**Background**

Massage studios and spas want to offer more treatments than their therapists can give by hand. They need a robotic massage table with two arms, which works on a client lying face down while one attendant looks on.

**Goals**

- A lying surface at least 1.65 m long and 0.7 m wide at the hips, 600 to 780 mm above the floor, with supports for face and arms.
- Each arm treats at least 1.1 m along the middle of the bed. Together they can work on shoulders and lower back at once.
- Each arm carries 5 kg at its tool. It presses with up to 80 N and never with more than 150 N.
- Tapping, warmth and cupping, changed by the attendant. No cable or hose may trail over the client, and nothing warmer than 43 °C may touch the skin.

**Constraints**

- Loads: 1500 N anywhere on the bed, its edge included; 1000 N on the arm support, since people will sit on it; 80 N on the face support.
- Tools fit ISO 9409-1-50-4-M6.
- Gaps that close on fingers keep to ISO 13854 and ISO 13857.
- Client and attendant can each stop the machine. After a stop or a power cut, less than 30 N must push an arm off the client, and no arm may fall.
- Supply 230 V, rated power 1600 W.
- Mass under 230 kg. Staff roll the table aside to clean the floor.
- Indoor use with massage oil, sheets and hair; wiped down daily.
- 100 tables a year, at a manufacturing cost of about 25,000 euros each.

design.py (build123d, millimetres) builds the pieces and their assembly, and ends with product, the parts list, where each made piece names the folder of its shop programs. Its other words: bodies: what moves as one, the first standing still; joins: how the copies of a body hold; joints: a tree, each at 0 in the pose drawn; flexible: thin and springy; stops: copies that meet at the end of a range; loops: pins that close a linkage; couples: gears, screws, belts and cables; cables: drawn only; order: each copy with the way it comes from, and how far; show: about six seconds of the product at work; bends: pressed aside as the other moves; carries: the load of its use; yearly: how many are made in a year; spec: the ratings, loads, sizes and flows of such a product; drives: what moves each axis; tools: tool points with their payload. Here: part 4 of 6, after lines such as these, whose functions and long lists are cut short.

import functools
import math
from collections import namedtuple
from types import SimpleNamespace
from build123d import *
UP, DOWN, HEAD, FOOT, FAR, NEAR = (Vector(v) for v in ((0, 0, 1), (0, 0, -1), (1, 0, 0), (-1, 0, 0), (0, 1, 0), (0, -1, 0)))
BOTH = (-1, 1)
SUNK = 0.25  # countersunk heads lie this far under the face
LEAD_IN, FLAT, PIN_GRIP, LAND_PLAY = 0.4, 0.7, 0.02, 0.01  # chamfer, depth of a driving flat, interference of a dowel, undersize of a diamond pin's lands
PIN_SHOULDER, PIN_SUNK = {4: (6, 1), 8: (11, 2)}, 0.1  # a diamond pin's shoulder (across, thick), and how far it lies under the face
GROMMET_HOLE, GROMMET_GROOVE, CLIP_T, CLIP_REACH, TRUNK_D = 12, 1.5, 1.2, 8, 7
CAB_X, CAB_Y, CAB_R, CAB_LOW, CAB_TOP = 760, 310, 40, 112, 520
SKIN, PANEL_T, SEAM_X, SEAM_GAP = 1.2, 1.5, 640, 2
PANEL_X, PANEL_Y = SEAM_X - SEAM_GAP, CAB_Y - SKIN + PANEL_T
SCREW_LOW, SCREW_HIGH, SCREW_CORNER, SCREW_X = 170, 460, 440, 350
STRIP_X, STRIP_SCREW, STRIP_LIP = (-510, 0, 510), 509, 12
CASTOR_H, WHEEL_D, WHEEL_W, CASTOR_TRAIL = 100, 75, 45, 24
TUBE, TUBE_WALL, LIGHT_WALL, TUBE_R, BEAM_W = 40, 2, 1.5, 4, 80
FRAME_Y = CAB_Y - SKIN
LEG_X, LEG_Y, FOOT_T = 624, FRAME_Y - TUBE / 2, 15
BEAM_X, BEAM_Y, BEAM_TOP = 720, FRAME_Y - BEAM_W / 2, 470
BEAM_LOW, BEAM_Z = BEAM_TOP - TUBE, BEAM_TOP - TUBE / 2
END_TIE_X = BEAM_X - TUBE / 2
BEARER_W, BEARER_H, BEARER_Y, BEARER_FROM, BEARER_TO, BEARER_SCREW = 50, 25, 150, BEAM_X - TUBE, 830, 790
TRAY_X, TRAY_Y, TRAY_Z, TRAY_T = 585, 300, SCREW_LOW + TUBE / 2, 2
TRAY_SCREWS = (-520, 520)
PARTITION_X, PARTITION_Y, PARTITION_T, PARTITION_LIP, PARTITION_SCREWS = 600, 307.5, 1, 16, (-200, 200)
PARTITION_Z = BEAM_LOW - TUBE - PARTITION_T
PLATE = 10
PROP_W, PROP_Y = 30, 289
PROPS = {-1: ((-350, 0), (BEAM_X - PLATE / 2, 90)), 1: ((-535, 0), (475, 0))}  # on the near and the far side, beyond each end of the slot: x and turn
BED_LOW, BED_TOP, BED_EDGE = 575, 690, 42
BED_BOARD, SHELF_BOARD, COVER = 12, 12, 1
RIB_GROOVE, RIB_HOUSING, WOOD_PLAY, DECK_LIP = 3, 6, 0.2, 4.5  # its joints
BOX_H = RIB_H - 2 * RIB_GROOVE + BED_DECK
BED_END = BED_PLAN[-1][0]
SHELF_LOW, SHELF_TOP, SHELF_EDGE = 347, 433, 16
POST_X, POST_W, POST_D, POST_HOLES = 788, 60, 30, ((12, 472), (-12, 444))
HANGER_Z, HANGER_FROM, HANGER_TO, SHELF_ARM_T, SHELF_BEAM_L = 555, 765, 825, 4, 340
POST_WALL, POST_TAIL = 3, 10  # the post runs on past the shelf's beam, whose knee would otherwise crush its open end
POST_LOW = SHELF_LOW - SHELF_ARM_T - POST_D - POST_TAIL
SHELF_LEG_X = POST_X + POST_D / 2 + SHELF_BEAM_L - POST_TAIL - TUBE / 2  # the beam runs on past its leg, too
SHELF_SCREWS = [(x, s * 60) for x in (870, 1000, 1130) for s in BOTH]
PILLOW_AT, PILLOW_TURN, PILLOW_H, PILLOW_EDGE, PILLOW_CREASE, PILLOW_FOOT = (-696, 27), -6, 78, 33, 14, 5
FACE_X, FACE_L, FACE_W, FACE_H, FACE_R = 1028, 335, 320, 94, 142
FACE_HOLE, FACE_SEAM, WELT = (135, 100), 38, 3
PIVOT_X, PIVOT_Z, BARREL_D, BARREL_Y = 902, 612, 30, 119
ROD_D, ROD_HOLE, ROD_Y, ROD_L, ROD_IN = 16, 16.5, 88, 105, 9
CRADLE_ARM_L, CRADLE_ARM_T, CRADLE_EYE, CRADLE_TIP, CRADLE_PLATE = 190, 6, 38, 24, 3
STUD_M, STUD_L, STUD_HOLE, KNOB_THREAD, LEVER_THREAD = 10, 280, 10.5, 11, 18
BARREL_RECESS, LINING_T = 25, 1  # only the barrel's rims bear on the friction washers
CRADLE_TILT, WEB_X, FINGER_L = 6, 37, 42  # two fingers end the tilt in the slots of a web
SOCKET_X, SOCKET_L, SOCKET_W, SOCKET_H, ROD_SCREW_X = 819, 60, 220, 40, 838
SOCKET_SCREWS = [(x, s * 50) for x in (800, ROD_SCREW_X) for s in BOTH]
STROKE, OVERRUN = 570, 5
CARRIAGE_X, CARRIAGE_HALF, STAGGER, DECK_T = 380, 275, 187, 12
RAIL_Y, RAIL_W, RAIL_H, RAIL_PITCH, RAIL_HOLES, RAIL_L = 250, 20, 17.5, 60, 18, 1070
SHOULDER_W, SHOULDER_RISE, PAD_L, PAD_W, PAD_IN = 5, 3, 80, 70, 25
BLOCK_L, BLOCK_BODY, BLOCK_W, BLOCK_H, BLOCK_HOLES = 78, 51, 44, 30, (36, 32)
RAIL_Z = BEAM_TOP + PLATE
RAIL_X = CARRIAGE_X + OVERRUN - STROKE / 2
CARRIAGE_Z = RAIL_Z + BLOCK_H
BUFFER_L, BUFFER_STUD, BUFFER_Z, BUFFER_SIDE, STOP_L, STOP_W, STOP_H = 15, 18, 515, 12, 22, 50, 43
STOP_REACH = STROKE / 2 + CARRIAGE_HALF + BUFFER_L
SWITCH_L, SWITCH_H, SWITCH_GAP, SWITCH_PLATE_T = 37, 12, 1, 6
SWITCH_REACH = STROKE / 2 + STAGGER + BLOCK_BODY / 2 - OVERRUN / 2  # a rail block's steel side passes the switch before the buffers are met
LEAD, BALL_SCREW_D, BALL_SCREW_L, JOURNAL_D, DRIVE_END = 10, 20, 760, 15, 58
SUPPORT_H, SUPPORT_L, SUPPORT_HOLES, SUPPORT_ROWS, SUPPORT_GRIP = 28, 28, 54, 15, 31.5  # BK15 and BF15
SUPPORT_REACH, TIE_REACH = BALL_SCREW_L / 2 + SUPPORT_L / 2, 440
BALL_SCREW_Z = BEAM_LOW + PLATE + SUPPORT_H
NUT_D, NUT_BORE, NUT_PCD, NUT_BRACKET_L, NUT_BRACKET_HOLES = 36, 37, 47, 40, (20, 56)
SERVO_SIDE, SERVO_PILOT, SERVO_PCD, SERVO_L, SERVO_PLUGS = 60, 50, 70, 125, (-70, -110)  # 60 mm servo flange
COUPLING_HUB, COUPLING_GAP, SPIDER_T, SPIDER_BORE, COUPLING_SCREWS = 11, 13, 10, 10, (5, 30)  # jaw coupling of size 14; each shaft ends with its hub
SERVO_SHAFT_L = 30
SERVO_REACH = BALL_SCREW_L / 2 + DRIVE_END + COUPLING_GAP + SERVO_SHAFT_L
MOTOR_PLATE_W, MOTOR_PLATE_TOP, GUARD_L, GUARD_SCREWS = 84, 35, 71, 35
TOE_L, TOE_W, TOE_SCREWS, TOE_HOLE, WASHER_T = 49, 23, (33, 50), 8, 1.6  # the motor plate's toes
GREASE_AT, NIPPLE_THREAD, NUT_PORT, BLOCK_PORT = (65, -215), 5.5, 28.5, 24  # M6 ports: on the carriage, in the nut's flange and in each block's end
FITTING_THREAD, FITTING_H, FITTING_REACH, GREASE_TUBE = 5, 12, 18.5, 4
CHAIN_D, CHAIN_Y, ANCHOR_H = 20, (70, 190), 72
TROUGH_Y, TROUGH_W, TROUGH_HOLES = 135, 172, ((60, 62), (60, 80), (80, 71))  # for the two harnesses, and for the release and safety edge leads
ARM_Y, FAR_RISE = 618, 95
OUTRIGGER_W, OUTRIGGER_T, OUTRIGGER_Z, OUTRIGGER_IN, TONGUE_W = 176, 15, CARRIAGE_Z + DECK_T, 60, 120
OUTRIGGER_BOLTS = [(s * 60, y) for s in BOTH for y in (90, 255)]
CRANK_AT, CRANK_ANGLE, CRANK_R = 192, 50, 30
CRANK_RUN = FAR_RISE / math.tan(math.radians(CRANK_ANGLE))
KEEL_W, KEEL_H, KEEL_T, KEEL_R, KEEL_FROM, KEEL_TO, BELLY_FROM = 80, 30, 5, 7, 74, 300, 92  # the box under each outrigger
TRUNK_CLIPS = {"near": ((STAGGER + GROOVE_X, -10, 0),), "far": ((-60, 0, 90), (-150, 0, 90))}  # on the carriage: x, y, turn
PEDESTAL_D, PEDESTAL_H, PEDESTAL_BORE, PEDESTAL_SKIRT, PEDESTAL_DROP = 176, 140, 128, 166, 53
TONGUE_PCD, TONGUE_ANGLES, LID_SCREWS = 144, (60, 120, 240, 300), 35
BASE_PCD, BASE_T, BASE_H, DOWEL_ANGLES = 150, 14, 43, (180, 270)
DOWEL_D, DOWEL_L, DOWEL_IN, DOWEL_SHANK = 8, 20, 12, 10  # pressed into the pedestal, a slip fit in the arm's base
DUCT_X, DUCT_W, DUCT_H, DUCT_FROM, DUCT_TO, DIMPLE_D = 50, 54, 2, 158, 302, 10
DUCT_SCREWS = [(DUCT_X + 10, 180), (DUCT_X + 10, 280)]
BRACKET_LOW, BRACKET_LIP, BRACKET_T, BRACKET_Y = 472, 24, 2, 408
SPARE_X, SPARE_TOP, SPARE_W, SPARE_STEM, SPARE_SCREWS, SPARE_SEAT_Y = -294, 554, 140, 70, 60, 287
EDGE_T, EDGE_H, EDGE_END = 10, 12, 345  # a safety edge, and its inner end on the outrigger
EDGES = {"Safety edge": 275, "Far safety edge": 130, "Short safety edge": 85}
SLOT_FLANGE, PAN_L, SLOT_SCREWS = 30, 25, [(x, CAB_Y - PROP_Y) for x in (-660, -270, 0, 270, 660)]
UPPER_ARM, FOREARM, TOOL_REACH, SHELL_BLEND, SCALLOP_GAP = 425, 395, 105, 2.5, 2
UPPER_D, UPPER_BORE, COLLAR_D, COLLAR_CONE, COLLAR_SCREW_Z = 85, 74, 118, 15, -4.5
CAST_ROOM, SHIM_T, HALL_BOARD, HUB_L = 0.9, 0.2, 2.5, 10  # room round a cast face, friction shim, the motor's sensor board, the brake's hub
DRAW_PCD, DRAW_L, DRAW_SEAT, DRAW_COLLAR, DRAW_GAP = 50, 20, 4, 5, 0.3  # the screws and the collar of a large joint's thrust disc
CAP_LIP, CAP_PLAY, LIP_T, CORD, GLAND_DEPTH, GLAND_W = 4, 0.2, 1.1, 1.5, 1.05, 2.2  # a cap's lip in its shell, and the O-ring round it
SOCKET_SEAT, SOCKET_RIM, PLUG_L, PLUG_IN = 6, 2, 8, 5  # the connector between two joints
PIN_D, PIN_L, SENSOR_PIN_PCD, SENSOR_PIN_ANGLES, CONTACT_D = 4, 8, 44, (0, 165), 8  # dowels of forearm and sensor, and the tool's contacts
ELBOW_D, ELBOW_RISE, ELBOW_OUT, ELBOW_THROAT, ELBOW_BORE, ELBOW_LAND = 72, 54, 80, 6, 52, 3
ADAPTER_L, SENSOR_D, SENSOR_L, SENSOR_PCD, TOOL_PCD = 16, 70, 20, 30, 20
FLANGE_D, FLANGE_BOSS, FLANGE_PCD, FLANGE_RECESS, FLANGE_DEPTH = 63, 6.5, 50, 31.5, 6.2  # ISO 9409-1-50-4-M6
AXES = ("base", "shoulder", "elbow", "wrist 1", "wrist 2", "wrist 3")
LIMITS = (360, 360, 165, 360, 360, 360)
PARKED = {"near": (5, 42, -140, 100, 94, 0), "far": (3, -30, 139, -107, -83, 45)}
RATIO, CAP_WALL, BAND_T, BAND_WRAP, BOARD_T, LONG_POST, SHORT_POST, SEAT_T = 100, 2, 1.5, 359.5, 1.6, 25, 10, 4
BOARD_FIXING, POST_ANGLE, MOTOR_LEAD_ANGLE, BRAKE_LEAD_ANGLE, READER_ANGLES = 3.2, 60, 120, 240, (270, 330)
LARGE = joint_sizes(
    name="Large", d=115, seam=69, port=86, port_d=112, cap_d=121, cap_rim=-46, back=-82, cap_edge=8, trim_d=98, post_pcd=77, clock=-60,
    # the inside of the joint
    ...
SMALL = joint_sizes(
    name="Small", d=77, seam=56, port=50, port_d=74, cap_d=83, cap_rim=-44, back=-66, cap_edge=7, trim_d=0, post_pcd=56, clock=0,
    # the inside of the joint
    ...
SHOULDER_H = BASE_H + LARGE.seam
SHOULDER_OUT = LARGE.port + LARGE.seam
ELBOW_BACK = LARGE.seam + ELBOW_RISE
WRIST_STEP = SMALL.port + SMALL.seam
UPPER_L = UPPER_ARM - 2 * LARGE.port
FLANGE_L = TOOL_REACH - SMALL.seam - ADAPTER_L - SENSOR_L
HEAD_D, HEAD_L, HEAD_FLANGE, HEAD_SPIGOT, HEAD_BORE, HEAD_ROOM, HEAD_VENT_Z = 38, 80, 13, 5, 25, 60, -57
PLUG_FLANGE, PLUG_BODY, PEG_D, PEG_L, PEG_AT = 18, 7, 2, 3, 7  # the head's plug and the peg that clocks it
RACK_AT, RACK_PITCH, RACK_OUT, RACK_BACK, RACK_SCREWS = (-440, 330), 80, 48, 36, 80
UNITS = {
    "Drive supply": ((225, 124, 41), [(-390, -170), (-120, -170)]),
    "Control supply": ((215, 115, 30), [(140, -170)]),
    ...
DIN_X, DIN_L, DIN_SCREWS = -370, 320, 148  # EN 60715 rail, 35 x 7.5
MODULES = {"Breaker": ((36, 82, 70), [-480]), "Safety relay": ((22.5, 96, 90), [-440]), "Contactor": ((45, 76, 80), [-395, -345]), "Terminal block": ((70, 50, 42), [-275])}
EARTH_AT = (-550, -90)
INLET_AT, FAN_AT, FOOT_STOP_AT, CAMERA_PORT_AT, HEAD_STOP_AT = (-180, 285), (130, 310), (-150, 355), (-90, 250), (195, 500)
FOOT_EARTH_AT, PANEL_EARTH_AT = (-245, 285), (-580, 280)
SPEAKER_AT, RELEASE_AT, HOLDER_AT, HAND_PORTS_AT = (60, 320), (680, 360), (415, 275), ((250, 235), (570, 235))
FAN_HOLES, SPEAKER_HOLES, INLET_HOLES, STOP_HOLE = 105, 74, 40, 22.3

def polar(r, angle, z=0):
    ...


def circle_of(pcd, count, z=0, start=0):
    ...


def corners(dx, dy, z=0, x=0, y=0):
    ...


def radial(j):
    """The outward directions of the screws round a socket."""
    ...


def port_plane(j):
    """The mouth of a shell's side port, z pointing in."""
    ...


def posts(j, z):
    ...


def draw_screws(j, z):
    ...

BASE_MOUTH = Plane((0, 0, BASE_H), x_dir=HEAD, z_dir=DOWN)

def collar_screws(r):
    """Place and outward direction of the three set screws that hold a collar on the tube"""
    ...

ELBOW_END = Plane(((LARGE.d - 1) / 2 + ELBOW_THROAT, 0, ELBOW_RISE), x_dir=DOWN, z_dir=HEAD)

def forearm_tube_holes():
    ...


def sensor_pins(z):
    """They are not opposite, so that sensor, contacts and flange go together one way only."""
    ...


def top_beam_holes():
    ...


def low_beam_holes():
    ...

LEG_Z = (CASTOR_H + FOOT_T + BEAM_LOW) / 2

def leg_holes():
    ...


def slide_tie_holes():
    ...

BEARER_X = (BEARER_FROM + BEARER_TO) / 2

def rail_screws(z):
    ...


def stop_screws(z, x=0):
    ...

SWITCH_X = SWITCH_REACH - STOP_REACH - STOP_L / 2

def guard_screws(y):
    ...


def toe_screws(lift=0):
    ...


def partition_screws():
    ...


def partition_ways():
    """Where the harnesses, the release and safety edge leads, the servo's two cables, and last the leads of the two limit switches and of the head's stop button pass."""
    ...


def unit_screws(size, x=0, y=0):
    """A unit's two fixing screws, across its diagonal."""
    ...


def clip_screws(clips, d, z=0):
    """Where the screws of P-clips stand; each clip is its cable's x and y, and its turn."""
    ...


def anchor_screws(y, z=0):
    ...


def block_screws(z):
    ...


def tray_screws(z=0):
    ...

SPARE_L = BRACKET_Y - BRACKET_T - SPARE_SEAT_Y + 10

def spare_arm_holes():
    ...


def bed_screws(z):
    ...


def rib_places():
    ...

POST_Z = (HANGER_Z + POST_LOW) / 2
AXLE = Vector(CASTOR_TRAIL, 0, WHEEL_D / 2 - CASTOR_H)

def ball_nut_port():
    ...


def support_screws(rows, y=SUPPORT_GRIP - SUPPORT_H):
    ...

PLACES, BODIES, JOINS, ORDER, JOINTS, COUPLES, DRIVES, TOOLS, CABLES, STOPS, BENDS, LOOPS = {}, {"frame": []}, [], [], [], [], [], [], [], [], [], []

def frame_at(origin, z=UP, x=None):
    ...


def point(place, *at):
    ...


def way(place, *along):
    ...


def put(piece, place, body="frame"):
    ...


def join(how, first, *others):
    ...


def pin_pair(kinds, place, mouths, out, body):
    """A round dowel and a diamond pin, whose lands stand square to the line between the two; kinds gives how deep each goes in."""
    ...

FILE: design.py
class Bench:
    """A run of assembly steps: the table's own, or those of a group that is built aside."""

    def __init__(self, name=None):
        self.name, self.steps = name, [] if name else ORDER

    def fit(self, names, side=None, travel=60, **how):
        step = {"put": [names] if isinstance(names, str) else list(names), **how}
        if side is not None:
            step.update({"from": side, "travel": travel})
        self.steps.append(step)
        return names

    def take(self, group, side=None, travel=60, **how):
        ORDER.append({"group": group.name, "steps": group.steps})
        self.fit("@" + group.name, side, travel, **how)

    def screw(self, piece, points, out, body="frame", place=Location(), travel=30, then=None, **how):
        """Screws whose heads bear at the points and look toward out; then is a second move on their way out."""
        out = way(place, out)
        names = [put(piece, frame_at(point(place, p), out), body) for p in points]
        return self.fit(names, out, travel, **how) if then is None else self.fit(names, path=[out * travel, then])

    def clip(self, piece, clips, d, body, place):
        """P-clips on a face, each with its screw."""
        self.fit([put(piece, place * Pos(x, y) * Rot(0, 0, turn), body) for x, y, turn in clips], UP, 8)
        self.screw("Button screw M4x10", clip_screws(clips, d, 2 * CLIP_T), UP, body, place, 12)


def cable(d, finish, *through):
    CABLES.append({"d": d, "finish": finish, "through": [[body, Vector(at), Vector(along).normalized()] for body, at, along in through]})


def reverse(run):
    return [(body, at, -along) for body, at, along in run[::-1]]

def weld_frame(table):
    """MIG fillets on the tubes, stitch welds on the sheet."""
    def weld(piece, place, side, *onto):
        name = table.fit(put(piece, place), side if onto else None)
        join("weld", name, *onto)
        if piece in nutted:
            seats.extend((name, point(place, h.at), way(place, -h.along)) for h in nutted[piece])
        return name

    nutted, seats = {"Top beam": top_beam_holes(), "Low beam": low_beam_holes(), "Leg": leg_holes(), "Slide tie": slide_tie_holes()}, []
    side_turn = {-1: Rot(0, 0, 0), 1: Rot(0, 0, 180)}
    beams = {-1: weld("Top beam", Pos(0, -BEAM_Y, BEAM_Z), None)}
    ends = {e: weld("End tie", Pos(e * END_TIE_X, 0, BEAM_Z) * Rot(0, 0, 90), UP, beams[-1]) for e in BOTH}
    beams[1] = weld("Top beam", side_turn[1] * Pos(0, -BEAM_Y, BEAM_Z), FAR, *ends.values())
    legs, lows = {}, {}
    for s in BOTH:
        for e in BOTH:
            legs[e, s] = weld("Leg", side_turn[s] * Pos(-s * e * LEG_X, -LEG_Y, LEG_Z) * Rot(0, -90, 0), DOWN, beams[s])
            weld("Foot plate", Pos(e * LEG_X, s * LEG_Y, CASTOR_H), DOWN, legs[e, s])
        lows[s] = weld("Low beam", side_turn[s] * Pos(0, -LEG_Y, SCREW_LOW), FAR * s, legs[-1, s], legs[1, s])
    ties, closers = {}, {}
    for e in BOTH:
        cross = weld("Cross tie", Pos(e * (LEG_X - TUBE), 0, SCREW_LOW) * Rot(0, 0, 90), DOWN, *lows.values())  # the tray's end lies on it
        closers[e] = [weld("End plate", side_turn[-e] * Pos(0, 0, z), HEAD * e, legs[e, -1], legs[e, 1]) for z in (TRAY_Z - TUBE - PARTITION_T, PARTITION_Z + PARTITION_T)]
        join("weld", closers[e][0], cross)
        ties[e] = weld("Slide tie", Pos(RAIL_X + e * TIE_REACH, 0, BEAM_LOW - TUBE / 2) * Rot(0, 0, 90), DOWN, *beams.values())
        weld("Support pad", Pos(RAIL_X + e * (TIE_REACH - PAD_IN), 0, BEAM_LOW) * side_turn[e], UP, ties[e])
    weld("Chain trough", Pos(RAIL_X, TROUGH_Y, BEAM_LOW), UP, *ties.values())
    weld("Bracket seat", Pos(SPARE_X, -SPARE_SEAT_Y, BEAM_TOP), UP, beams[-1])
    for s in BOTH:
        weld("Rail seat", Pos(RAIL_X, s * RAIL_Y, BEAM_TOP) * side_turn[s], UP, beams[s])
        for x in STRIP_X:
            weld("Strip lug", side_turn[s] * Pos(x, PLATE / 2 - FRAME_Y, BEAM_TOP), UP, beams[s])
        weld("Sill", side_turn[s] * Pos(0, -CAB_Y, 0), FAR * s, legs[-1, s], legs[1, s])
        for x, turn in PROPS[s]:
            weld("Bed prop", Pos(x, s * PROP_Y, BEAM_TOP) * Rot(0, 0, turn), UP, beams[s])
    bed_posts = {(e, s): weld("Bed post", Pos(e * END_TIE_X, s * BEARER_Y, (BED_LOW - BEARER_H + BEAM_TOP) / 2) * Rot(0, 90, 0), UP, ends[e]) for s in BOTH for e in BOTH}
    bearers = {(e, s): weld("Bed bearer", Pos(e * BEARER_X, s * BEARER_Y, BED_LOW - BEARER_H / 2) * side_turn[-e], UP, under) for (e, s), under in bed_posts.items()}
    for e, piece in ((1, "Head shell"), (-1, "Foot shell")):
        weld(piece, side_turn[-e] * Pos(CAB_X, 0, 0), HEAD * e, legs[e, -1], legs[e, 1], *beams.values(), *closers[e])
        table.steps[-1]["travel"] = 300
    hanger = weld("Hanger plate", Pos((HANGER_FROM + HANGER_TO) / 2, 0, HANGER_Z), UP, bearers[1, -1], bearers[1, 1])
    post = weld("Hanger post", Pos(POST_X, 0, POST_Z) * Rot(0, 90, 0), DOWN, hanger)
    boom = weld("Shelf beam", Pos(POST_X + (POST_D + SHELF_BEAM_L) / 2, 0, POST_LOW + POST_TAIL + POST_D / 2), HEAD, post)
    weld("Shelf arm", Pos(0, 0, SHELF_LOW - SHELF_ARM_T), UP, boom)
    strut = weld("Shelf leg", Pos(SHELF_LEG_X, 0, (CASTOR_H + FOOT_T + POST_LOW + POST_TAIL) / 2) * Rot(0, 90, 0), DOWN, boom)
    weld("Shelf foot", Pos(SHELF_LEG_X, 0, CASTOR_H), DOWN, strut)
    for out in (NEAR, FAR, UP, DOWN):
        nuts = {put("Rivet nut", frame_at(at, out)): tube for tube, at, side in seats if side.dot(out) > 0.9}
        table.fit(nuts, out, 15)
        for nut, tube in nuts.items():
            join("crimp", nut, tube)
    spots = [Pos(e * LEG_X, s * LEG_Y, CASTOR_H) * Rot(0, 0, -90 * s) for e, s in legs] + [Pos(SHELF_LEG_X, 0, CASTOR_H) * Rot(0, 0, 90)]
    for k, at in enumerate(spots, 1):
        fork, wheel = f"castor {k}", f"wheel {k}"
        parts = table.fit([put("Castor head", at), put("Castor fork", at, fork), put("Castor wheel", at * Pos(AXLE) * Rot(90, 0, 0), wheel)], DOWN, 30)
        JOINTS.append({"name": fork, "type": "hinge", "on": "frame", "moves": fork, "at": at.position, "axis": UP, "holds_by": parts[:2]})  # the pedal locks swivel and wheel
        JOINTS.append({"name": wheel, "type": "hinge", "on": fork, "moves": wheel, "at": point(at, AXLE), "axis": HEAD, "holds_by": parts[1:]})


SERVO_FACE = frame_at((RAIL_X - SERVO_REACH, 0, BALL_SCREW_Z), HEAD, FAR)
CARRIAGE = Pos(CARRIAGE_X, 0, CARRIAGE_Z)


def fit_end_stop(table, e):
    """A buffer and a limit switch at the end e, on the rail whose side is closed there: the near one at the foot, the far one at the head. Returns the buffer."""
    stop, seat = Bench(f"end stop {1 + (e > 0)}"), Pos(RAIL_X + e * (STOP_REACH + STOP_L / 2), e * RAIL_Y, RAIL_Z) * Rot(0, 0, 90 + 90 * e)
    stop.fit(put("Stop block", seat))
    buffer = stop.fit(put("Buffer", frame_at((RAIL_X + e * STOP_REACH, e * (RAIL_Y - BUFFER_SIDE), BUFFER_Z), FOOT * e)), FOOT * e, 25)
    plate = seat * frame_at((0, STOP_W / 2, SWITCH_H), FAR, FOOT)
    stop.fit(put("Switch plate", plate), NEAR * e)
    stop.screw("Screw M4x12", stop_screws(SWITCH_PLATE_T), UP, place=plate)
    stop.fit(put("Proximity switch", frame_at(switch_nose(e), FAR * e)), NEAR * e, 20)
    stop.screw("Switch nut", [(SWITCH_X, 0, SWITCH_PLATE_T)], UP, place=plate, travel=SWITCH_L)
    table.take(stop, UP, 100)
    table.screw("Screw M5x50", stop_screws(STOP_H), UP, place=seat, travel=60)
    return buffer


def switch_nose(e):
    return Vector(RAIL_X + e * SWITCH_REACH, e * (RAIL_Y - BLOCK_W / 2 - SWITCH_GAP), RAIL_Z + SWITCH_H)


def switch_drop(e):
    """Where a limit switch's lead has turned downward."""
    return switch_nose(e) + Vector(0, -e * (SWITCH_L + 15), -15)


def fit_slide(table):
    def on_screw(x):
        return frame_at((x, 0, BALL_SCREW_Z), HEAD, FAR)

    drive, shoulder, nut_face = Bench("screw drive"), RAIL_X - BALL_SCREW_L / 2, on_screw(CARRIAGE_X + NUT_BRACKET_L / 2)
    screw, nut = drive.fit([put("Ball screw", on_screw(shoulder), "ball screw"), put("Ball nut", nut_face, "carriage")])
    drive.fit(put("Nut bracket", nut_face * Pos(0, 0, -NUT_BRACKET_L), "carriage"), FOOT, 800)
    drive.screw("Screw M6x20", circle_of(NUT_PCD, 4, 10, 45), UP, "carriage", nut_face)
    greased, feed = nut_face * frame_at(ball_nut_port()[0].at, FOOT, UP), CARRIAGE * frame_at(GREASE_AT, DOWN, FAR)
    drive.fit(put("Grease elbow", greased, "carriage"), NEAR, 20)
    supports = ((-1, "Fixed support", 2, on_screw(RAIL_X - SUPPORT_REACH)), (1, "Floating support", 1, on_screw(RAIL_X + SUPPORT_REACH - SUPPORT_ROWS / 2)))
    for e, piece, _, at in supports:
        join("press", drive.fit([put(piece, at), put(piece + " bearing", at, "ball screw")], HEAD * e, 70)[1], screw)
    drive.fit(put("Lock nut", on_screw(shoulder - SUPPORT_L - 8), "ball screw"), FOOT, 40)
    coupling = SERVO_FACE * Pos(0, 0, SERVO_SHAFT_L - COUPLING_HUB)
    drive.fit(put("Coupling", coupling, "ball screw"), FOOT, 30)
    drive.screw("Set screw", [(0, 14 - FLAT, COUPLING_SCREWS[1])], FAR, "ball screw", coupling)
    table.take(drive, UP, 160)
    for _, _, rows, at in supports:
        table.screw("Screw M6x40", support_screws(rows), FAR, place=at, travel=50)
    motor = Bench("servo")
    motor.fit(put("Motor plate", SERVO_FACE))
    servo = motor.fit([put("Servo", SERVO_FACE), put("Servo shaft", SERVO_FACE, "ball screw")], FOOT, 40)
    motor.screw("Screw M5x16", circle_of(SERVO_PCD, 4, -7, 45), DOWN, place=SERVO_FACE, travel=170)
    table.take(motor, path=[FOOT * 40, UP * 160])
    table.screw("Board washer", toe_screws(), FAR, place=SERVO_FACE, travel=70)
    table.screw("Screw M6x20", toe_screws(WASHER_T), FAR, place=SERVO_FACE, travel=90)
    table.screw("Set screw", [(0, 15 - FLAT, COUPLING_SCREWS[0])], FAR, "ball screw", coupling)
    table.fit(put("Coupling guard", SERVO_FACE), UP, 160)
    table.screw("Button screw M4x8", guard_screws(MOTOR_PLATE_TOP + SKIN), FAR, place=SERVO_FACE)
    table.fit(put("Chain anchor", Pos(RAIL_X, CHAIN_Y[0], BEAM_LOW + SKIN)), UP, 160)
    table.screw("Button screw M4x10", anchor_screws(CHAIN_Y[0], BEAM_LOW), DOWN, place=Pos(RAIL_X, 0, 0))
    join("snap", "Chain trough-1", *table.fit([put("Grommet", Pos(RAIL_X + x, y, BEAM_LOW)) for x, y in TROUGH_HOLES], DOWN, 10))
    for s in BOTH:
        rail = Pos(RAIL_X, s * RAIL_Y, RAIL_Z)
        table.fit(put("Rail", rail), UP, 100)
        table.screw("Screw M5x16", rail_screws(RAIL_H - 8.5), UP, place=rail)
        for e in BOTH:
            runner = Pos(CARRIAGE_X + e * STAGGER, s * RAIL_Y, RAIL_Z) * Rot(0, 0, 90 + 90 * e)
            table.fit(put("Rail block", runner, "carriage"), path=[HEAD * (300 - e * STAGGER), UP * 100])
            table.fit(put("Grease nipple", frame_at(point(runner, BLOCK_L / 2, 0, BLOCK_PORT), FOOT * e, FAR * s), "carriage"), path=[FOOT * (10 * e), UP * 100])
    buffers = {e: fit_end_stop(table, e) for e in BOTH}
    deck = table.fit(put("Carriage", CARRIAGE, "carriage"), path=[UP * 10, NEAR * 600])
    STOPS.extend({"joint": "slide", "at": OVERRUN - STROKE * (e < 0), "between": [deck, buffers[e]]} for e in BOTH)
    # The bed stays on for greasing: the ball nut's nipple looks out of the near slot, and those of the blocks stand behind the top strips
    table.fit(put("Grease nipple", CARRIAGE * frame_at((*GREASE_AT, DECK_T), UP, NEAR), "carriage"), UP)
    table.fit(put("Grease elbow", feed, "carriage"), DOWN, 100)
    line = [(point(place, FITTING_REACH, 0, FITTING_H), way(place, along)) for place, along in ((feed, HEAD), (greased, FOOT))]
    knee = Vector(line[0][0].X, line[1][0].Y - (line[0][0].X - line[1][0].X), BALL_SCREW_Z)
    cable(GREASE_TUBE, "clear", ("carriage", *line[0]), ("carriage", knee, FAR), ("carriage", *line[1]))
    table.clip("Cable clip", TRUNK_CLIPS["near"] + TRUNK_CLIPS["far"], TRUNK_D, "carriage", CARRIAGE * Pos(0, 0, DECK_T))
    table.screw("Screw M5x12", block_screws(DECK_T - 5.5), UP, "carriage", CARRIAGE)
    table.screw("Screw M6x25", corners(*NUT_BRACKET_HOLES, DECK_T), UP, "carriage", CARRIAGE)
    table.fit(put("Chain anchor", CARRIAGE * Pos(0, CHAIN_Y[1], 0) * Rot(180, 0, 0), "carriage"), path=[FOOT * 320, FAR * 10, UP * 150])
    table.screw("Screw M4x20", anchor_screws(CHAIN_Y[1], DECK_T), UP, "carriage", CARRIAGE)
    for turn in (0, 180):
        strip = Rot(0, 0, turn) * Pos(0, -CAB_Y, 0)
        table.fit(put("Top strip", strip), way(strip, NEAR))
        table.screw("Button screw M4x8", [(x, 0, STRIP_SCREW) for x in STRIP_X], NEAR, place=strip)
    JOINTS.append({"name": "slide", "type": "slide", "on": "frame", "moves": "carriage", "at": CARRIAGE.position, "axis": HEAD, "range": [OVERRUN - STROKE, OVERRUN]})
    JOINTS.append({"name": "ball screw", "type": "hinge", "on": "frame", "moves": "ball screw", "at": [shoulder, 0, BALL_SCREW_Z], "axis": HEAD})
    COUPLES.append({"follows": "ball screw", "drive": "slide", "ratio": -360 / LEAD, "between": [screw, nut], "unit": True})
    DRIVES.append({"joint": "slide", "by": servo, "rated": 360, "peak": 1000, "speed": 100, "brake": True})  # 0.64 N m on a lead of 10


def fit_spare_bracket(table):
    arm = Pos(SPARE_X, BRACKET_T - BRACKET_Y + SPARE_L / 2, OUTRIGGER_Z)
    table.fit(put("Spare arm", arm), UP)
    table.screw("Screw M8x25", [h.at for h in spare_arm_holes() if not h.thread], UP, place=arm)
    table.fit(put("Spare tray", Pos(SPARE_X, -BRACKET_Y, BRACKET_LOW)), NEAR, 110)
    table.screw("Button screw M6x12", [h.at + NEAR * BRACKET_T for h in spare_arm_holes() if h.thread], NEAR, place=arm)


def fit_edge(bench, piece, place, e, onto):
    """A safety edge that looks along e times the place's x."""
    name = bench.fit(put(piece, place * Rot(0, 90 - 90 * e, 0), "carriage"), way(place, HEAD * e), 20)
    join("glue", onto, name)
    return name


def edge_end(piece, place, e, end):
    """Where a lead leaves a safety edge."""
    return "carriage", point(place, e * EDGE_T / 2, end * EDGES[piece] / 2, 0), way(place, FAR * end)


def fit_outrigger(table, side):
    """Returns the frame of the tongue that the pedestal sits on."""
    s, rise = (-1, 0) if side == "near" else (1, FAR_RISE)
    plate = Pos(CARRIAGE_X - s * STAGGER, s * ARM_Y, OUTRIGGER_Z) * Rot(0, 0, 90 + 90 * s)
    tongue, bench = plate * Pos(0, 0, rise), Bench(f"{side} outrigger")
    drum = tongue * Pos(0, 0, OUTRIGGER_T - PEDESTAL_DROP)
    arm = bench.fit(put(f"{side.title()} outrigger", plate, "carriage"))
    if side == "near":  # TIG fillets
        join("weld", arm, bench.fit(put("Near keel", plate, "carriage"), DOWN))
    else:
        cheeks = bench.fit([put("Keel cheek", plate * Plane.YZ.offset(x).location, "carriage") for x in (-KEEL_W / 2, KEEL_W / 2 - KEEL_T)], DOWN)
        join("weld", arm, *cheeks)
        join("weld", bench.fit(put("Keel belly", plate, "carriage"), DOWN), *cheeks)
    long_edge = "Safety edge" if side == "near" else "Far safety edge"
    for e in BOTH:
        flank = plate * Pos(e * OUTRIGGER_W / 2, EDGE_END - EDGES[long_edge] / 2, OUTRIGGER_T / 2)
        BENDS.append([f"Slot brush-{1 + (s > 0)}", fit_edge(bench, long_edge, flank, e, arm)])
        if side == "far":
            slope = plate * Pos(e * TONGUE_W / 2, CRANK_AT - CRANK_RUN / 2, (OUTRIGGER_T + rise) / 2) * Rot(-CRANK_ANGLE, 0, 0)
            fit_edge(bench, "Short safety edge", slope, e, arm)
            cable(2, "black rubber", edge_end(long_edge, flank, e, -1), *reverse([edge_end("Short safety edge", slope, e, 1)]))
    bench.fit(put("Arm connector", tongue, "carriage"), DOWN)
    pedestal = bench.fit(put("Pedestal", drum, "carriage"), UP, 70)
    bench.screw("Screw M8x30", [polar(TONGUE_PCD / 2, a) for a in TONGUE_ANGLES], DOWN, "carriage", tongue)
    bench.fit(put("Pedestal lid", drum, "carriage"), DOWN)
    bench.screw("Screw M4x12", [(e * LID_SCREWS, 0, -4) for e in BOTH], DOWN, "carriage", tongue, 60)
    pins = {"Base dowel": DOWEL_IN, "Base diamond pin": DOWEL_SHANK + PIN_SHOULDER[DOWEL_D][1] + PIN_SUNK}
    join("press", pedestal, *bench.fit(pin_pair(pins, drum, [polar(BASE_PCD / 2, a, PEDESTAL_H) for a in DOWEL_ANGLES], UP, "carriage"), UP))
    if side == "near":
        floor = plate * Pos(0, ARM_Y - BRACKET_Y, BRACKET_LOW - 8 - OUTRIGGER_Z)
        tray = bench.fit(put("Outrigger tray", floor, "carriage"), DOWN)
        bench.screw("Button screw M4x8", tray_screws(-BRACKET_T), DOWN, "carriage", plate)
        lip = floor * Pos(-OUTRIGGER_W / 2, (BRACKET_Y - CAB_Y) / 2, BRACKET_LIP - EDGE_H / 2)
        fit_edge(bench, "Short safety edge", lip, -1, tray)
        riser = point(lip, -EDGE_T / 3, EDGES["Short safety edge"] / 2 - 3, EDGE_H / 2)
        cable(2, "black rubber", ("carriage", riser, UP), ("carriage", (riser.X, riser.Y, OUTRIGGER_Z + (OUTRIGGER_T - EDGE_H) / 2), UP))
        bench.fit(put("Cable duct", plate * Pos(0, 0, OUTRIGGER_T), "carriage"), UP)
        bench.screw("Sunk screw M4x10", [(x, y, OUTRIGGER_T + DUCT_H - SUNK) for x, y in DUCT_SCREWS], UP, "carriage", plate)
    table.take(bench, FAR * s, 300)
    table.screw("Screw M8x25", [(x, ARM_Y - y, OUTRIGGER_T) for x, y in OUTRIGGER_BOLTS], UP, "carriage", plate)  # their tips stay inside the carriage
    return tongue


def lead_end(body, mouth, side):
    """Where a lead meets the back of the harness socket (side DOWN) or of its plug (UP)."""
    return body, point(mouth, side * (PLUG_L if side == UP else SOCKET_RIM + SOCKET_SEAT)), way(mouth, UP)


def build_joint(j, name, shell, output, held, driven):
    """One joint on the bench. Its shell is on the body held, its output flange on the body driven. Returns the group and the copies that the drive names."""
    spun, case, front = name + " rotor", shell * Rot(0, 0, j.clock), way(shell, UP)

    def fixed(piece, place=case):
        return put(f"{j.name} {piece}", place, held)

    def fast(piece, place=case):
        return put(f"{j.name} {piece}", place, spun)

    def slow(piece, place=output):
        return put(f"{j.name} {piece}", place, driven)

    spindle = Bench(name + " spindle")
    shaft = spindle.fit(fast("motor shaft"))
    magnets = spindle.fit(fast("rotor"), -front)
    join("glue", magnets, shaft)
    join("press", spindle.fit(fast("tail bush"), -front, 15), shaft)
    outer_rings = []
    for top, side in ((j.front_top, front), (j.rear_top, -front)):
        inner, outer = spindle.fit([fast("motor bearing inner", case * Pos(0, 0, top - j.ball_w)), fixed("motor bearing outer", case * Pos(0, 0, top - j.ball_w))], side, 40)
        join("press", inner, shaft)
        outer_rings.append(outer)

    head = Bench(name + " output")
    join("press", head.fit(fixed("clamp ring")), head.fit(fixed("output seal"), front, 15))
    flange = head.fit(slow("output flange"), front, 30)
    inner, outer = head.fit([slow("roller bearing inner"), fixed("roller bearing outer")], -front, 30)
    join("press", inner, flange)
    head.fit(slow("thrust disc"), -front, 20)
    if j.bolted:
        head.screw(f"Screw M{j.m}x{DRAW_L}", draw_screws(j, j.roller_top + DRAW_SEAT), UP, driven, output, 50)
    head.fit(slow("friction shim", output * Pos(0, 0, j.cup_face)), -front, 20)
    cup = head.fit(slow("flexspline"), -front, 20)
    tube = head.fit(slow("output tube"), -front, 60)
    head.screw(f"Screw M{j.m}x{j.boss_l}", circle_of(j.boss_pcd, j.screws, j.cup_face - j.boss_t - j.m + 1), DOWN, driven, output, 120)
    join("glue", head.fit(slow("harness bush"), front, 130), tube)

    drive = Bench(name + " cartridge")
    housing = drive.fit(fixed("drive case"))
    iron = drive.fit([fixed("stator"), fixed("windings")], -front)[0]
    join("glue", iron, housing)
    drive.take(spindle, -front, 70)
    join("glue", housing, outer_rings[0])  # it slips in, and retaining compound makes it the fixed bearing
    drive.fit(fixed("wave washer"), -front, 40)
    seat = drive.fit(fixed("brake seat"), -front, 40)
    join("glue", seat, drive.fit(fixed("lead bush", case * Pos(polar(j.lead_r, MOTOR_LEAD_ANGLE))), -front, 10))
    join("press", housing, outer)
    drive.fit([put("Long standoff", case * frame_at(p, DOWN, Vector(p.X, p.Y)), held) for p in posts(j, j.brake_top)], -front, 40)
    join("press", drive.fit(fixed("shaft seal"), front, 70), housing)
    drive.fit(fixed("circular spline"), front, 70)
    drive.screw(f"Screw M{j.m}x{j.spline_l}", circle_of(j.spline_pcd, j.spline_screws, j.spline_top), UP, held, case, 70)
    cam = drive.fit(fast("wave generator"), front, 70)
    join("snap", drive.fit(fast("circlip"), front, 70), shaft)
    drive.take(head, front, 140)
    disc = drive.fit([fixed("brake"), fast("brake disc")], -front, 40)[1]
    drive.screw(f"Screw M{j.brake_m}x{j.brake_screw}", circle_of(j.brake_pcd, 3, j.brake_low, POST_ANGLE), DOWN, held, case)
    join("glue", shaft, disc, drive.fit(fast("motor encoder ring"), -front, 30))  # retaining compound
    join("glue", drive.fit(slow("output encoder ring"), -front, 30), tube)

    electronics = Bench(name + " board")
    board = electronics.fit(fixed("drive board", case * Pos(0, 0, j.board_top - BOARD_T)))
    readers = [fixed(f"{which} encoder reader", case * Rot(0, 0, a)) for which, a in zip(("motor", "output"), READER_ANGLES)]
    join("solder", board, *electronics.fit(readers, front, 20))
    if name.endswith(AXES[0]):  # no other joint has a link, so the release pair cannot reach its brake
        join("solder", board, electronics.fit(put("Release link", case * Pos(*j.link_at, j.board_top), held), front, 20))

    joint = Bench(name + " joint")
    body = joint.fit(fixed("shell", shell))
    joint.take(drive, front, 150)
    joint.screw(f"Screw M{j.m}x{j.clamp_l}", circle_of(j.clamp_pcd, j.screws, j.clamp_top), UP, held, case, 50)
    mouth = output * Pos(0, 0, j.well_floor + SOCKET_RIM)
    join("glue", joint.fit(slow("harness socket", mouth), front, 40), flange)  # its lead goes down the output tube
    joint.take(electronics, -front, 30)  # the leads of motor, brake and port are plugged in while the board is still in the hand
    joint.screw("Short standoff", posts(j, j.board_top - BOARD_T), DOWN, held, case)
    joint.fit(fixed("cap seal", case * Pos(0, 0, j.tail + GLAND_W - CORD / 2)), -front, 30)
    cap = joint.fit(fixed("cap"), -front, 50)
    if j.trim_d:
        join("glue", joint.fit(put("Cap trim", case * Pos(0, 0, j.back + 1), held), -front, 10), cap)
    joint.screw("Screw M3x6", posts(j, j.post_end - CAP_WALL), DOWN, held, case)
    joint.fit(slow("sliding ring", output * Pos(0, 0, j.seam - 1)), front, 20)

    coils, leads = j.stack_top - j.stack - j.coil - HALL_BOARD, j.board_top + 7
    cable(j.lead_hole - 1.5, "red plastic", *[(held, point(case, polar(r, MOTOR_LEAD_ANGLE, z)), -front) for r, z in ((j.lead_r, coils), (j.lead_r, j.brake_top), (j.lead_r + 3, leads))])
    cable(1.5, "blue plastic", *[(held, point(case, polar(j.brake_d / 2 - 1, BRAKE_LEAD_ANGLE, z)), -front) for z in (j.brake_low, leads - 2)])
    bend, under = 3 * j.harness + 0.5, j.board_top - BOARD_T - 3.5
    through = [(held, point(case, bend + 2, 0, under), way(case, FOOT)), (held, point(case, 0.3 * bend, 0, under + 0.3 * bend), way(case, -1, 0, 1)),
               (held, point(case, 0, 0, under + bend), front), lead_end(driven, mouth, DOWN)]
    gap, plug = j.motor_case_d / 2 + 0.65 * j.harness + (j.case_d - j.motor_case_d) / 2, polar(j.plug_r, j.plug_angle + j.clock, leads + 1)
    aside = polar(gap - 0.5, (j.plug_angle + j.clock) / 2, j.brake_top + 2)
    ported = [(held, point(shell, gap + bend, 0, 0), way(shell, FOOT)), (held, point(shell, gap + 0.3 * bend, 0, -0.3 * bend), way(shell, -1, 0, -1)),
              (held, point(shell, gap, aside.Y / 5, -bend), way(shell, 0, aside.Y / 25, -1)),
              (held, point(shell, aside), way(shell, plug - aside)), (held, point(shell, plug), -front)]
    return SimpleNamespace(size=j, group=joint, shell=body, port=shell * port_plane(j).location, motor=[iron, magnets], gear=[cam, cup], mouth=mouth, through=through, ported=ported)


def screw_socket(table, j, mouth, body, onto=None, **how):
    """Radial screws round a socket, under its collar or under a seam band that is wrapped onto it."""
    for w in radial(j):
        table.screw(f"Sunk screw M{j.m}x{j.radial_l}", [w * (j.spigot / 2 + j.m) + UP * (j.socket / 2)], w, body, mouth, 22, **how)
    if onto:
        join("glue", table.fit(put(f"{j.name} seam band", mouth, body), in_place="wound"), onto)


def fit_arm(table, side, tongue):
    q = PARKED[side]
    base = tongue * Pos(0, 0, OUTRIGGER_T - PEDESTAL_DROP + PEDESTAL_H)
    links = ["carriage"] + [f"{side} {link}" for link in ("turret", "upper arm", "forearm", "wrist", "hand", "flange")]
    across = polar(1, q[0])
    upper, fore, wrist = (UP.rotate(Axis((0, 0, 0), across), sum(q[1:k])) for k in (2, 3, 4))
    tool = across.rotate(Axis((0, 0, 0), wrist), q[4])
    centres = [base.position + UP * SHOULDER_H]
    for step in (across * SHOULDER_OUT, upper * UPPER_ARM, fore * FOREARM - across * ELBOW_BACK, across * WRIST_STEP, wrist * WRIST_STEP):
        centres.append(centres[-1] + step)
    outs, ports = (DOWN, -across, -across, across, wrist, tool), (across, upper, -upper, -fore, -across, -wrist)
    shells = [frame_at(*each) for each in zip(centres, outs, ports)]
    elbow = frame_at(centres[2] - across * LARGE.seam, -across, fore)
    adapter = shells[5] * Rot(0, 0, q[5]) * Pos(0, 0, SMALL.seam)
    mouths = [base * BASE_MOUTH.location, shells[0] * port_plane(LARGE).location, elbow, shells[4] * port_plane(SMALL).location, shells[5] * port_plane(SMALL).location, adapter]
    units = []
    for k, (j, axis) in enumerate(zip([LARGE] * 3 + [SMALL] * 3, (UP, across, across, across, wrist, tool))):
        name, shell_turns = f"{side} {AXES[k]}", k < 2
        held, driven = (links[k + 1], links[k]) if shell_turns else (links[k], links[k + 1])
        units.append(build_joint(j, name, shells[k], mouths[k] * Pos(0, 0, -j.seam), held, driven))
        JOINTS.append({"name": name, "type": "hinge", "on": links[k], "moves": links[k + 1], "at": point(shells[k], 0, 0, j.roller_low), "axis": axis, "range": [-LIMITS[k] - q[k], LIMITS[k] - q[k]]})
        JOINTS.append({"name": name + " rotor", "type": "hinge", "on": held, "moves": name + " rotor", "at": centres[k], "axis": axis})
        COUPLES.append({"follows": name + " rotor", "drive": name, "ratio": RATIO if shell_turns else -RATIO, "between": units[k].gear, "unit": True})
        DRIVES.append({"joint": name, "by": units[k].motor, "rated": j.rated, "peak": j.peak, "speed": 180, "brake": True})  # the large joints slow to 144 at rated torque
    j1, j2, j3, j4, j5, j6 = units
    for unit, body in zip(units, links[:2] + links[3:]):  # the neighbour's lead is plugged in just before the spigot goes home
        unit.group.fit(put(f"{unit.size.name} harness plug", unit.mouth, body), way(unit.mouth, UP), 40)
        unit.plug = lead_end(body, unit.mouth, UP)

    foot = table.fit(put("Arm base", base, "carriage"), UP)
    table.screw("Screw M8x20", circle_of(BASE_PCD, 4, BASE_T - 8.5, 45), UP, "carriage", base)
    table.take(j1.group, UP, 30)
    screw_socket(table, LARGE, mouths[0], "carriage", foot)
    table.take(j2.group, across, 30)
    screw_socket(table, LARGE, j1.port, links[1], j1.shell)
    table.fit(put("Upper arm tube", frame_at(j2.port.position, upper, across), links[2]), upper, 40)
    screw_socket(table, LARGE, j2.port, links[2])
    collars = [table.fit(put("Collar", unit.port, links[2]), upper, UPPER_L + 30) for unit in (j2, j3)]
    inline = j3.port * Pos(0, 0, -2 * LARGE.socket)
    table.fit([put(f"Large harness {half}", inline, links[2]) for half in ("socket", "plug")], upper, 50)
    table.take(j3.group, upper, 30)
    screw_socket(table, LARGE, j3.port, links[2], aside={collars[1]: upper * -30})
    for unit in (j2, j3):
        for at, out in collar_screws(UPPER_D / 2 + 8):
            table.screw("Set screw", [at], out, links[2], unit.port, 20)
    forearm = Bench(f"{side} forearm tube")
    bend = forearm.fit(put("Elbow", elbow, links[3]))
    tube_at, outlet = frame_at(point(elbow, ELBOW_OUT, 0, ELBOW_RISE), fore, -across), j4.port * Pos(0, 0, SMALL.well_floor - SMALL.seam + SOCKET_RIM)
    tube, end = forearm.fit(put("Forearm tube", tube_at, links[3]), fore, 40), forearm.fit(put("Forearm end", j4.port, links[3]), fore, 40)
    join("glue", tube, bend, end)
    for spigot, hole in zip((bend, end), forearm_tube_holes()):
        join("press", spigot, forearm.fit(put("Link dowel", tube_at * frame_at(hole.at, hole.along), links[3]), -across, 15))
    join("glue", end, forearm.fit(put("Small harness socket", outlet, links[3]), fore, 30))
    table.take(forearm, -across, 30)
    screw_socket(table, LARGE, elbow, links[3], bend)
    table.fit(put("Small harness plug", outlet, links[3]), fore, 30)
    for unit, side_in, body in ((j4, fore, links[3]), (j5, across, links[4]), (j6, wrist, links[5])):
        table.take(unit.group, side_in, 20)
        screw_socket(table, SMALL, unit.port, body, unit.shell)
    hand, flange_at = Bench(f"{side} tool end"), adapter * Pos(0, 0, ADAPTER_L + SENSOR_L)
    socket = hand.fit(put("Sensor adapter", adapter, links[6]))
    pins = {"Link dowel": PIN_L / 2, "Sensor diamond pin": PIN_L / 2 + PIN_SHOULDER[PIN_D][1] + PIN_SUNK}
    join("press", socket, *hand.fit(pin_pair(pins, adapter, sensor_pins(ADAPTER_L), UP, links[6]), tool, 15))
    hand.fit([put("Force sensor", adapter * Pos(0, 0, ADAPTER_L), links[6]), put("Tool contact", flange_at, links[6])], tool)
    hand.screw("Screw M4x12", circle_of(SENSOR_PCD, 4, SMALL.socket, 45), DOWN, links[6], adapter)
    pinned = Bench(f"{side} tool flange")
    flange = pinned.fit(put("Tool flange", flange_at, links[6]))
    join("press", flange, *pinned.fit(pin_pair(pins, flange_at, sensor_pins(0), DOWN, links[6]), -tool, 15))
    hand.take(pinned, tool)
    hand.screw("Sunk screw M4x12", circle_of(TOOL_PCD, 4, FLANGE_L - FLANGE_DEPTH - SUNK), UP, links[6], flange_at)
    table.take(hand, tool, 20)
    screw_socket(table, SMALL, adapter, links[6], socket)
    TOOLS.append({"on": flange, "at": centres[5] + tool * TOOL_REACH, "payload_kg": 5})

    # Each joint leaves the bench closed, with two sleeved PTFE leads: one twists along the output tube to the socket in the output flange, and one hangs out of the port and ends in a plug.
    # So a joint is fitted or changed by its radial screws and two keyed plugs. The slack that lets a plug be mated outside the spigot is left out
    for unit in units:
        cable(unit.size.harness, "black rubber", *unit.through)
    cable(LARGE.harness, "black rubber", j1.plug, ("carriage", point(tongue, 0, 0, OUTRIGGER_T + 6), DOWN))
    cable(LARGE.harness, "black rubber", j2.plug, *j1.ported)
    cable(LARGE.harness, "black rubber", *reverse(j2.ported), lead_end(links[2], inline, DOWN))
    cable(LARGE.harness, "black rubber", lead_end(links[2], inline, UP), *j3.ported)
    round_elbow = [(links[3], point(elbow, 0, 0, LARGE.socket), -across), (links[3], point(elbow, 15, 0, 39), way(elbow, 1, 0, 1)), (links[3], point(elbow, ELBOW_END.origin), fore)]
    cable(SMALL.harness, "black rubber", j3.plug, *round_elbow, lead_end(links[3], outlet, DOWN))
    cable(SMALL.harness, "black rubber", lead_end(links[3], outlet, UP), *j4.ported)
    cable(SMALL.harness, "black rubber", j4.plug, *j5.ported)
    cable(SMALL.harness, "black rubber", j5.plug, *j6.ported)
    cable(SMALL.harness, "black rubber", j6.plug, (links[6], point(adapter, 0, 0, ADAPTER_L), tool))

def fit_bed(table):
    bed, under = Bench("bed"), Pos(0, 0, BED_LOW)
    board = bed.fit(put("Bed board", under))
    fixings, grooved = bed_screws(BED_LOW), under * Pos(0, 0, BED_BOARD - RIB_GROOVE)
    join("press", board, *bed.fit([put("Tee nut", Pos(p + UP * BED_BOARD)) for p in fixings], UP))  # driven in by their prongs
    ribs = bed.fit([put("Bed rib", grooved * Pos(x, 0)) for x in rib_places()], UP)
    rails = bed.fit([put(f"{side} bed rail", grooved * Pos(0, s * PROP_Y)) for s, side in zip(BOTH, ("Near", "Far"))], UP)
    lid = bed.fit(put("Bed deck", under * Pos(0, 0, BED_BOARD + BOX_H) * Rot(180, 0, 0)), UP)
    for skin in (board, lid):
        join("glue", skin, *ribs, *rails)
    for rail in rails:
        join("glue", rail, *ribs)
    bed.fit(put("Socket block", Pos(SOCKET_X, 0, BED_LOW + BED_BOARD)), UP)
    bed.screw("Board washer", SOCKET_SCREWS, DOWN, place=under)
    bed.screw("Button screw M6x30", [(x, y, -WASHER_T) for x, y in SOCKET_SCREWS], DOWN, place=under, travel=40)
    foam, cover = bed.fit(put("Bed foam", under), UP), bed.fit(put("Bed cover", under), UP, 140)
    join("glue", foam, board, lid, cover)
    join("glue", cover, board)
    for s, side in zip(BOTH, ("Near", "Far")):
        at = Rot(0, 0, 90 + 90 * s) * Pos(0, -CAB_Y, 0)
        guard = bed.fit(put(f"{side} slot guard", at), DOWN)
        bed.screw("Pan screw", [(x, y, BED_LOW - PANEL_T) for x, y in SLOT_SCREWS], DOWN, place=at)
        brush = bed.fit(put("Slot brush", Pos(RAIL_X - s * STAGGER, s * (CAB_Y - PANEL_T - 1.5), 0)), DOWN)
        join("glue", brush, guard)
        BENDS.append([brush, f"{side} outrigger-1"])
    table.take(bed, UP, 260)
    for p in fixings:
        table.screw("Screw M6x16", [p + DOWN * TUBE_WALL], DOWN, travel=45, then=HEAD * (p.X / 2))

    shelf, under = Bench("shelf"), Pos(0, 0, SHELF_LOW)
    board, foam, cover = shelf.fit(put("Shelf board", under)), shelf.fit(put("Shelf foam", under), UP), shelf.fit(put("Shelf cover", under), UP, 100)
    join("glue", foam, board, cover)
    join("glue", cover, board)
    table.take(shelf, HEAD, 420)
    table.screw("Wood screw", [(x, y, SHELF_LOW - SHELF_ARM_T) for x, y in SHELF_SCREWS], DOWN)

    cradle, pivot = Bench("cradle"), frame_at((PIVOT_X, 0, PIVOT_Z), NEAR, HEAD)
    barrel = cradle.fit(put("Cradle barrel", pivot))
    rods, fingers = (cradle.fit([put(piece, frame_at((PIVOT_X + e * (BARREL_D / 2 - ROD_IN), s * ROD_Y, PIVOT_Z), HEAD * e)) for s in BOTH], HEAD * e)
                     for e, piece in ((-1, "Cradle rod"), (1, "Cradle finger")))
    join("weld", barrel, *rods, *fingers)
    yoke, deck, cheek = Bench("cradle yoke"), PIVOT_Z + CRADLE_EYE / 2, BARREL_Y + LINING_T + CRADLE_ARM_T
    plate = yoke.fit(put("Cradle plate", Pos(FACE_X, 0, deck), "cradle"))
    arms = yoke.fit([put("Cradle arm", pivot * Pos(0, 0, s * (cheek - CRADLE_ARM_T / 2) - CRADLE_ARM_T / 2), "cradle") for s in BOTH], DOWN)
    web = yoke.fit(put("Cradle web", frame_at((PIVOT_X + WEB_X, 0, PIVOT_Z), HEAD, FAR), "cradle"), DOWN)
    join("weld", plate, web, *arms)
    join("weld", web, *arms)
    tie = pivot * Pos(CRADLE_ARM_L, (CRADLE_EYE - CRADLE_TIP) / 2, 0)
    yoke.fit(put("Cradle tie", tie, "cradle"), DOWN)
    for s in BOTH:
        yoke.screw("Button screw M6x16", [(0, 0, s * cheek)], UP * s, "cradle", tie)
    for s in BOTH:
        washer = cradle.fit(put("Friction washer", pivot * frame_at((0, 0, s * BARREL_Y), UP * s)), NEAR * s)
    cradle.take(yoke, HEAD)
    cradle.fit(put("Clamp stud", pivot * Pos(0, 0, cheek + KNOB_THREAD)), NEAR, STUD_L)  # the lever draws both arms against the barrel through it
    cradle.screw("Knob", [(0, 0, cheek)], UP, place=pivot)
    cradle.screw("Lever washer", [(0, 0, -cheek)], DOWN, place=pivot)
    cradle.fit(put("Clamp lever", pivot * frame_at((0, 0, -cheek - 2), DOWN, polar(1, -15))), FAR, 30)
    cradle.fit([put("Rod washer", frame_at((BED_END, s * ROD_Y, PIVOT_Z), HEAD)) for s in BOTH], FOOT, 100)
    table.take(cradle, HEAD, 100)
    table.screw("Screw M6x35", [(ROD_SCREW_X, s * ROD_Y, PIVOT_Z - ROD_D / 2 - 35) for s in BOTH], DOWN, travel=40)
    cushion = table.fit(put("Face cushion", Pos(FACE_X, 0, deck + CRADLE_PLATE + FACE_SEAM), "cradle"), UP)
    join("glue", cushion, plate)  # hook-and-loop tape, from which the cushion peels off
    join("rests", table.fit(put("Pillow", Pos(*PILLOW_AT, BED_TOP) * Rot(0, 0, PILLOW_TURN)), UP), "Bed cover-1")
    JOINTS.append({"name": "cradle", "type": "hinge", "on": "frame", "moves": "cradle", "at": pivot.position, "axis": FAR, "range": [-CRADLE_TILT, CRADLE_TILT], "holds_by": [washer, arms[1]]})
    STOPS.extend({"joint": "cradle", "at": s * CRADLE_TILT, "between": [web, fingers[1]]} for s in BOTH)


def foot_wall(at, inside=False):
    return frame_at((SKIN * inside - CAB_X, *at), HEAD if inside else FOOT, NEAR)


def far_wall(at, inside=False):
    return frame_at((at[0], FRAME_Y if inside else PANEL_Y, at[1]), NEAR if inside else FAR, HEAD)


HEAD_STOP, RELEASE = frame_at((CAB_X, *HEAD_STOP_AT), HEAD, FAR), frame_at((RELEASE_AT[0], CAB_Y, RELEASE_AT[1]), FAR, HEAD)


def unit_place(name, copy=0):
    """Every unit turns its terminals to the middle of the tray."""
    x, y = UNITS[name][1][copy]
    return Pos(x, y, TRAY_Z + TRAY_T) * Rot(0, 0, 180 * (y > 0))


def fit_bulkhead(bench, piece, place, t=SKIN):
    bench.fit(put(piece, place), way(place, UP))
    bench.fit(put("Panel nut", place * Pos(0, 0, -t - 5)), way(place, DOWN), 50)


def fit_earth(bench, place, sheet, stud="Earth stud"):
    """A stud that is shot onto the bare sheet and masked for coating, with its tag and nut."""
    out = way(place, UP)
    join("weld", bench.fit(put(stud, place), out, 15), sheet)
    bench.fit(put("Earth tag", place * Pos(0, 0, 1)), out, 15)
    bench.screw("Nut M4", [(0, 0, 2)], UP, place=place, travel=15)


def fit_electrics(table):
    roof, under = Bench("partition"), Pos(0, 0, PARTITION_Z)
    sheet = roof.fit(put("Partition", under))
    join("snap", sheet, *roof.fit([put("Partition grommet", under * Pos(x, y)) for x, y in partition_ways()], DOWN, 10))
    table.take(roof, path=[DOWN * 20, NEAR * 650])
    table.screw("Button screw M4x12", partition_screws(), DOWN, place=under)
    tray, floor = Bench("electrics"), TRAY_Z + TRAY_T
    tray.fit(put("Electrics tray", Pos(0, 0, TRAY_Z)))
    rail = tray.fit(put("DIN rail", Pos(DIN_X, 0, floor)), UP)
    studs = [Vector(DIN_X + s * DIN_SCREWS, 0, floor + 1) for s in BOTH] + [Vector(*EARTH_AT, floor + 1)]
    tray.fit(put("Earth tag", Pos(*EARTH_AT, floor)), UP)
    for name, (_, places) in MODULES.items():
        for x in places:
            join("clamp", tray.fit(put(name, Pos(x, 0, floor)), HEAD, DIN_L), rail)
    tray.screw("Button screw M4x8", studs, UP)
    tray.screw("Nut M4", [(p.X, p.Y, TRAY_Z) for p in studs], DOWN)
    for name, (size, places) in UNITS.items():
        tray.fit([put(name, unit_place(name, k)) for k in range(len(places))], UP)
        tray.screw("Button screw M4x6", [p + UP * TRAY_Z for at in places for p in unit_screws(size, *at)], DOWN)
    table.take(tray, path=[UP * 15, NEAR * 650])
    table.screw("Button screw M4x12", [(x, s * LEG_Y, floor) for x in TRAY_SCREWS for s in BOTH], UP)


def fit_end_walls(table):
    fit_earth(table, foot_wall(FOOT_EARTH_AT, True), "Foot shell-1")
    inlet = table.fit(put("Mains inlet", foot_wall(INLET_AT)), FOOT)
    table.screw("Screw M3x12", [(s * INLET_HOLES / 2, 0, 3) for s in BOTH], UP, place=foot_wall(INLET_AT))
    table.screw("Nut M3", [(s * INLET_HOLES / 2, 0, -SKIN) for s in BOTH], DOWN, place=foot_wall(INLET_AT))
    join("press", table.fit(put("Inlet boot", foot_wall(INLET_AT)), HEAD, 35), inlet)  # stretched over the live terminals
    table.fit(put("Fan", foot_wall(FAN_AT, True)), path=[HEAD * 200, FAR * 300])
    table.screw("Button screw M4x12", corners(FAN_HOLES, FAN_HOLES), UP, place=foot_wall(FAN_AT))
    for piece, place in (("Stop button", foot_wall(FOOT_STOP_AT)), ("Camera socket", foot_wall(CAMERA_PORT_AT)), ("Stop button", HEAD_STOP), ("Release button", RELEASE)):
        fit_bulkhead(table, piece, place)


RACK, HOLDER = (Pos(x, PANEL_Y, z) for x, z in (RACK_AT, HOLDER_AT))
PANEL_EARTHS = {s: frame_at((PANEL_EARTH_AT[0], s * FRAME_Y, PANEL_EARTH_AT[1]), NEAR * s, HEAD) for s in BOTH}


def head_leads(at, top, count=2):
    """From the plug's pins straight down to a unit: 24 V and ground, then a thermistor's pair."""
    for angle, finish in ((180, "red plastic"), (0, "black plastic"), (90, "white plastic"), (270, "white plastic"))[:count]:
        cable(1.2, finish, *[("frame", point(at, polar(CONTACT_D / 4, angle, z)), DOWN) for z in (HEAD_SPIGOT - PLUG_BODY, top)])
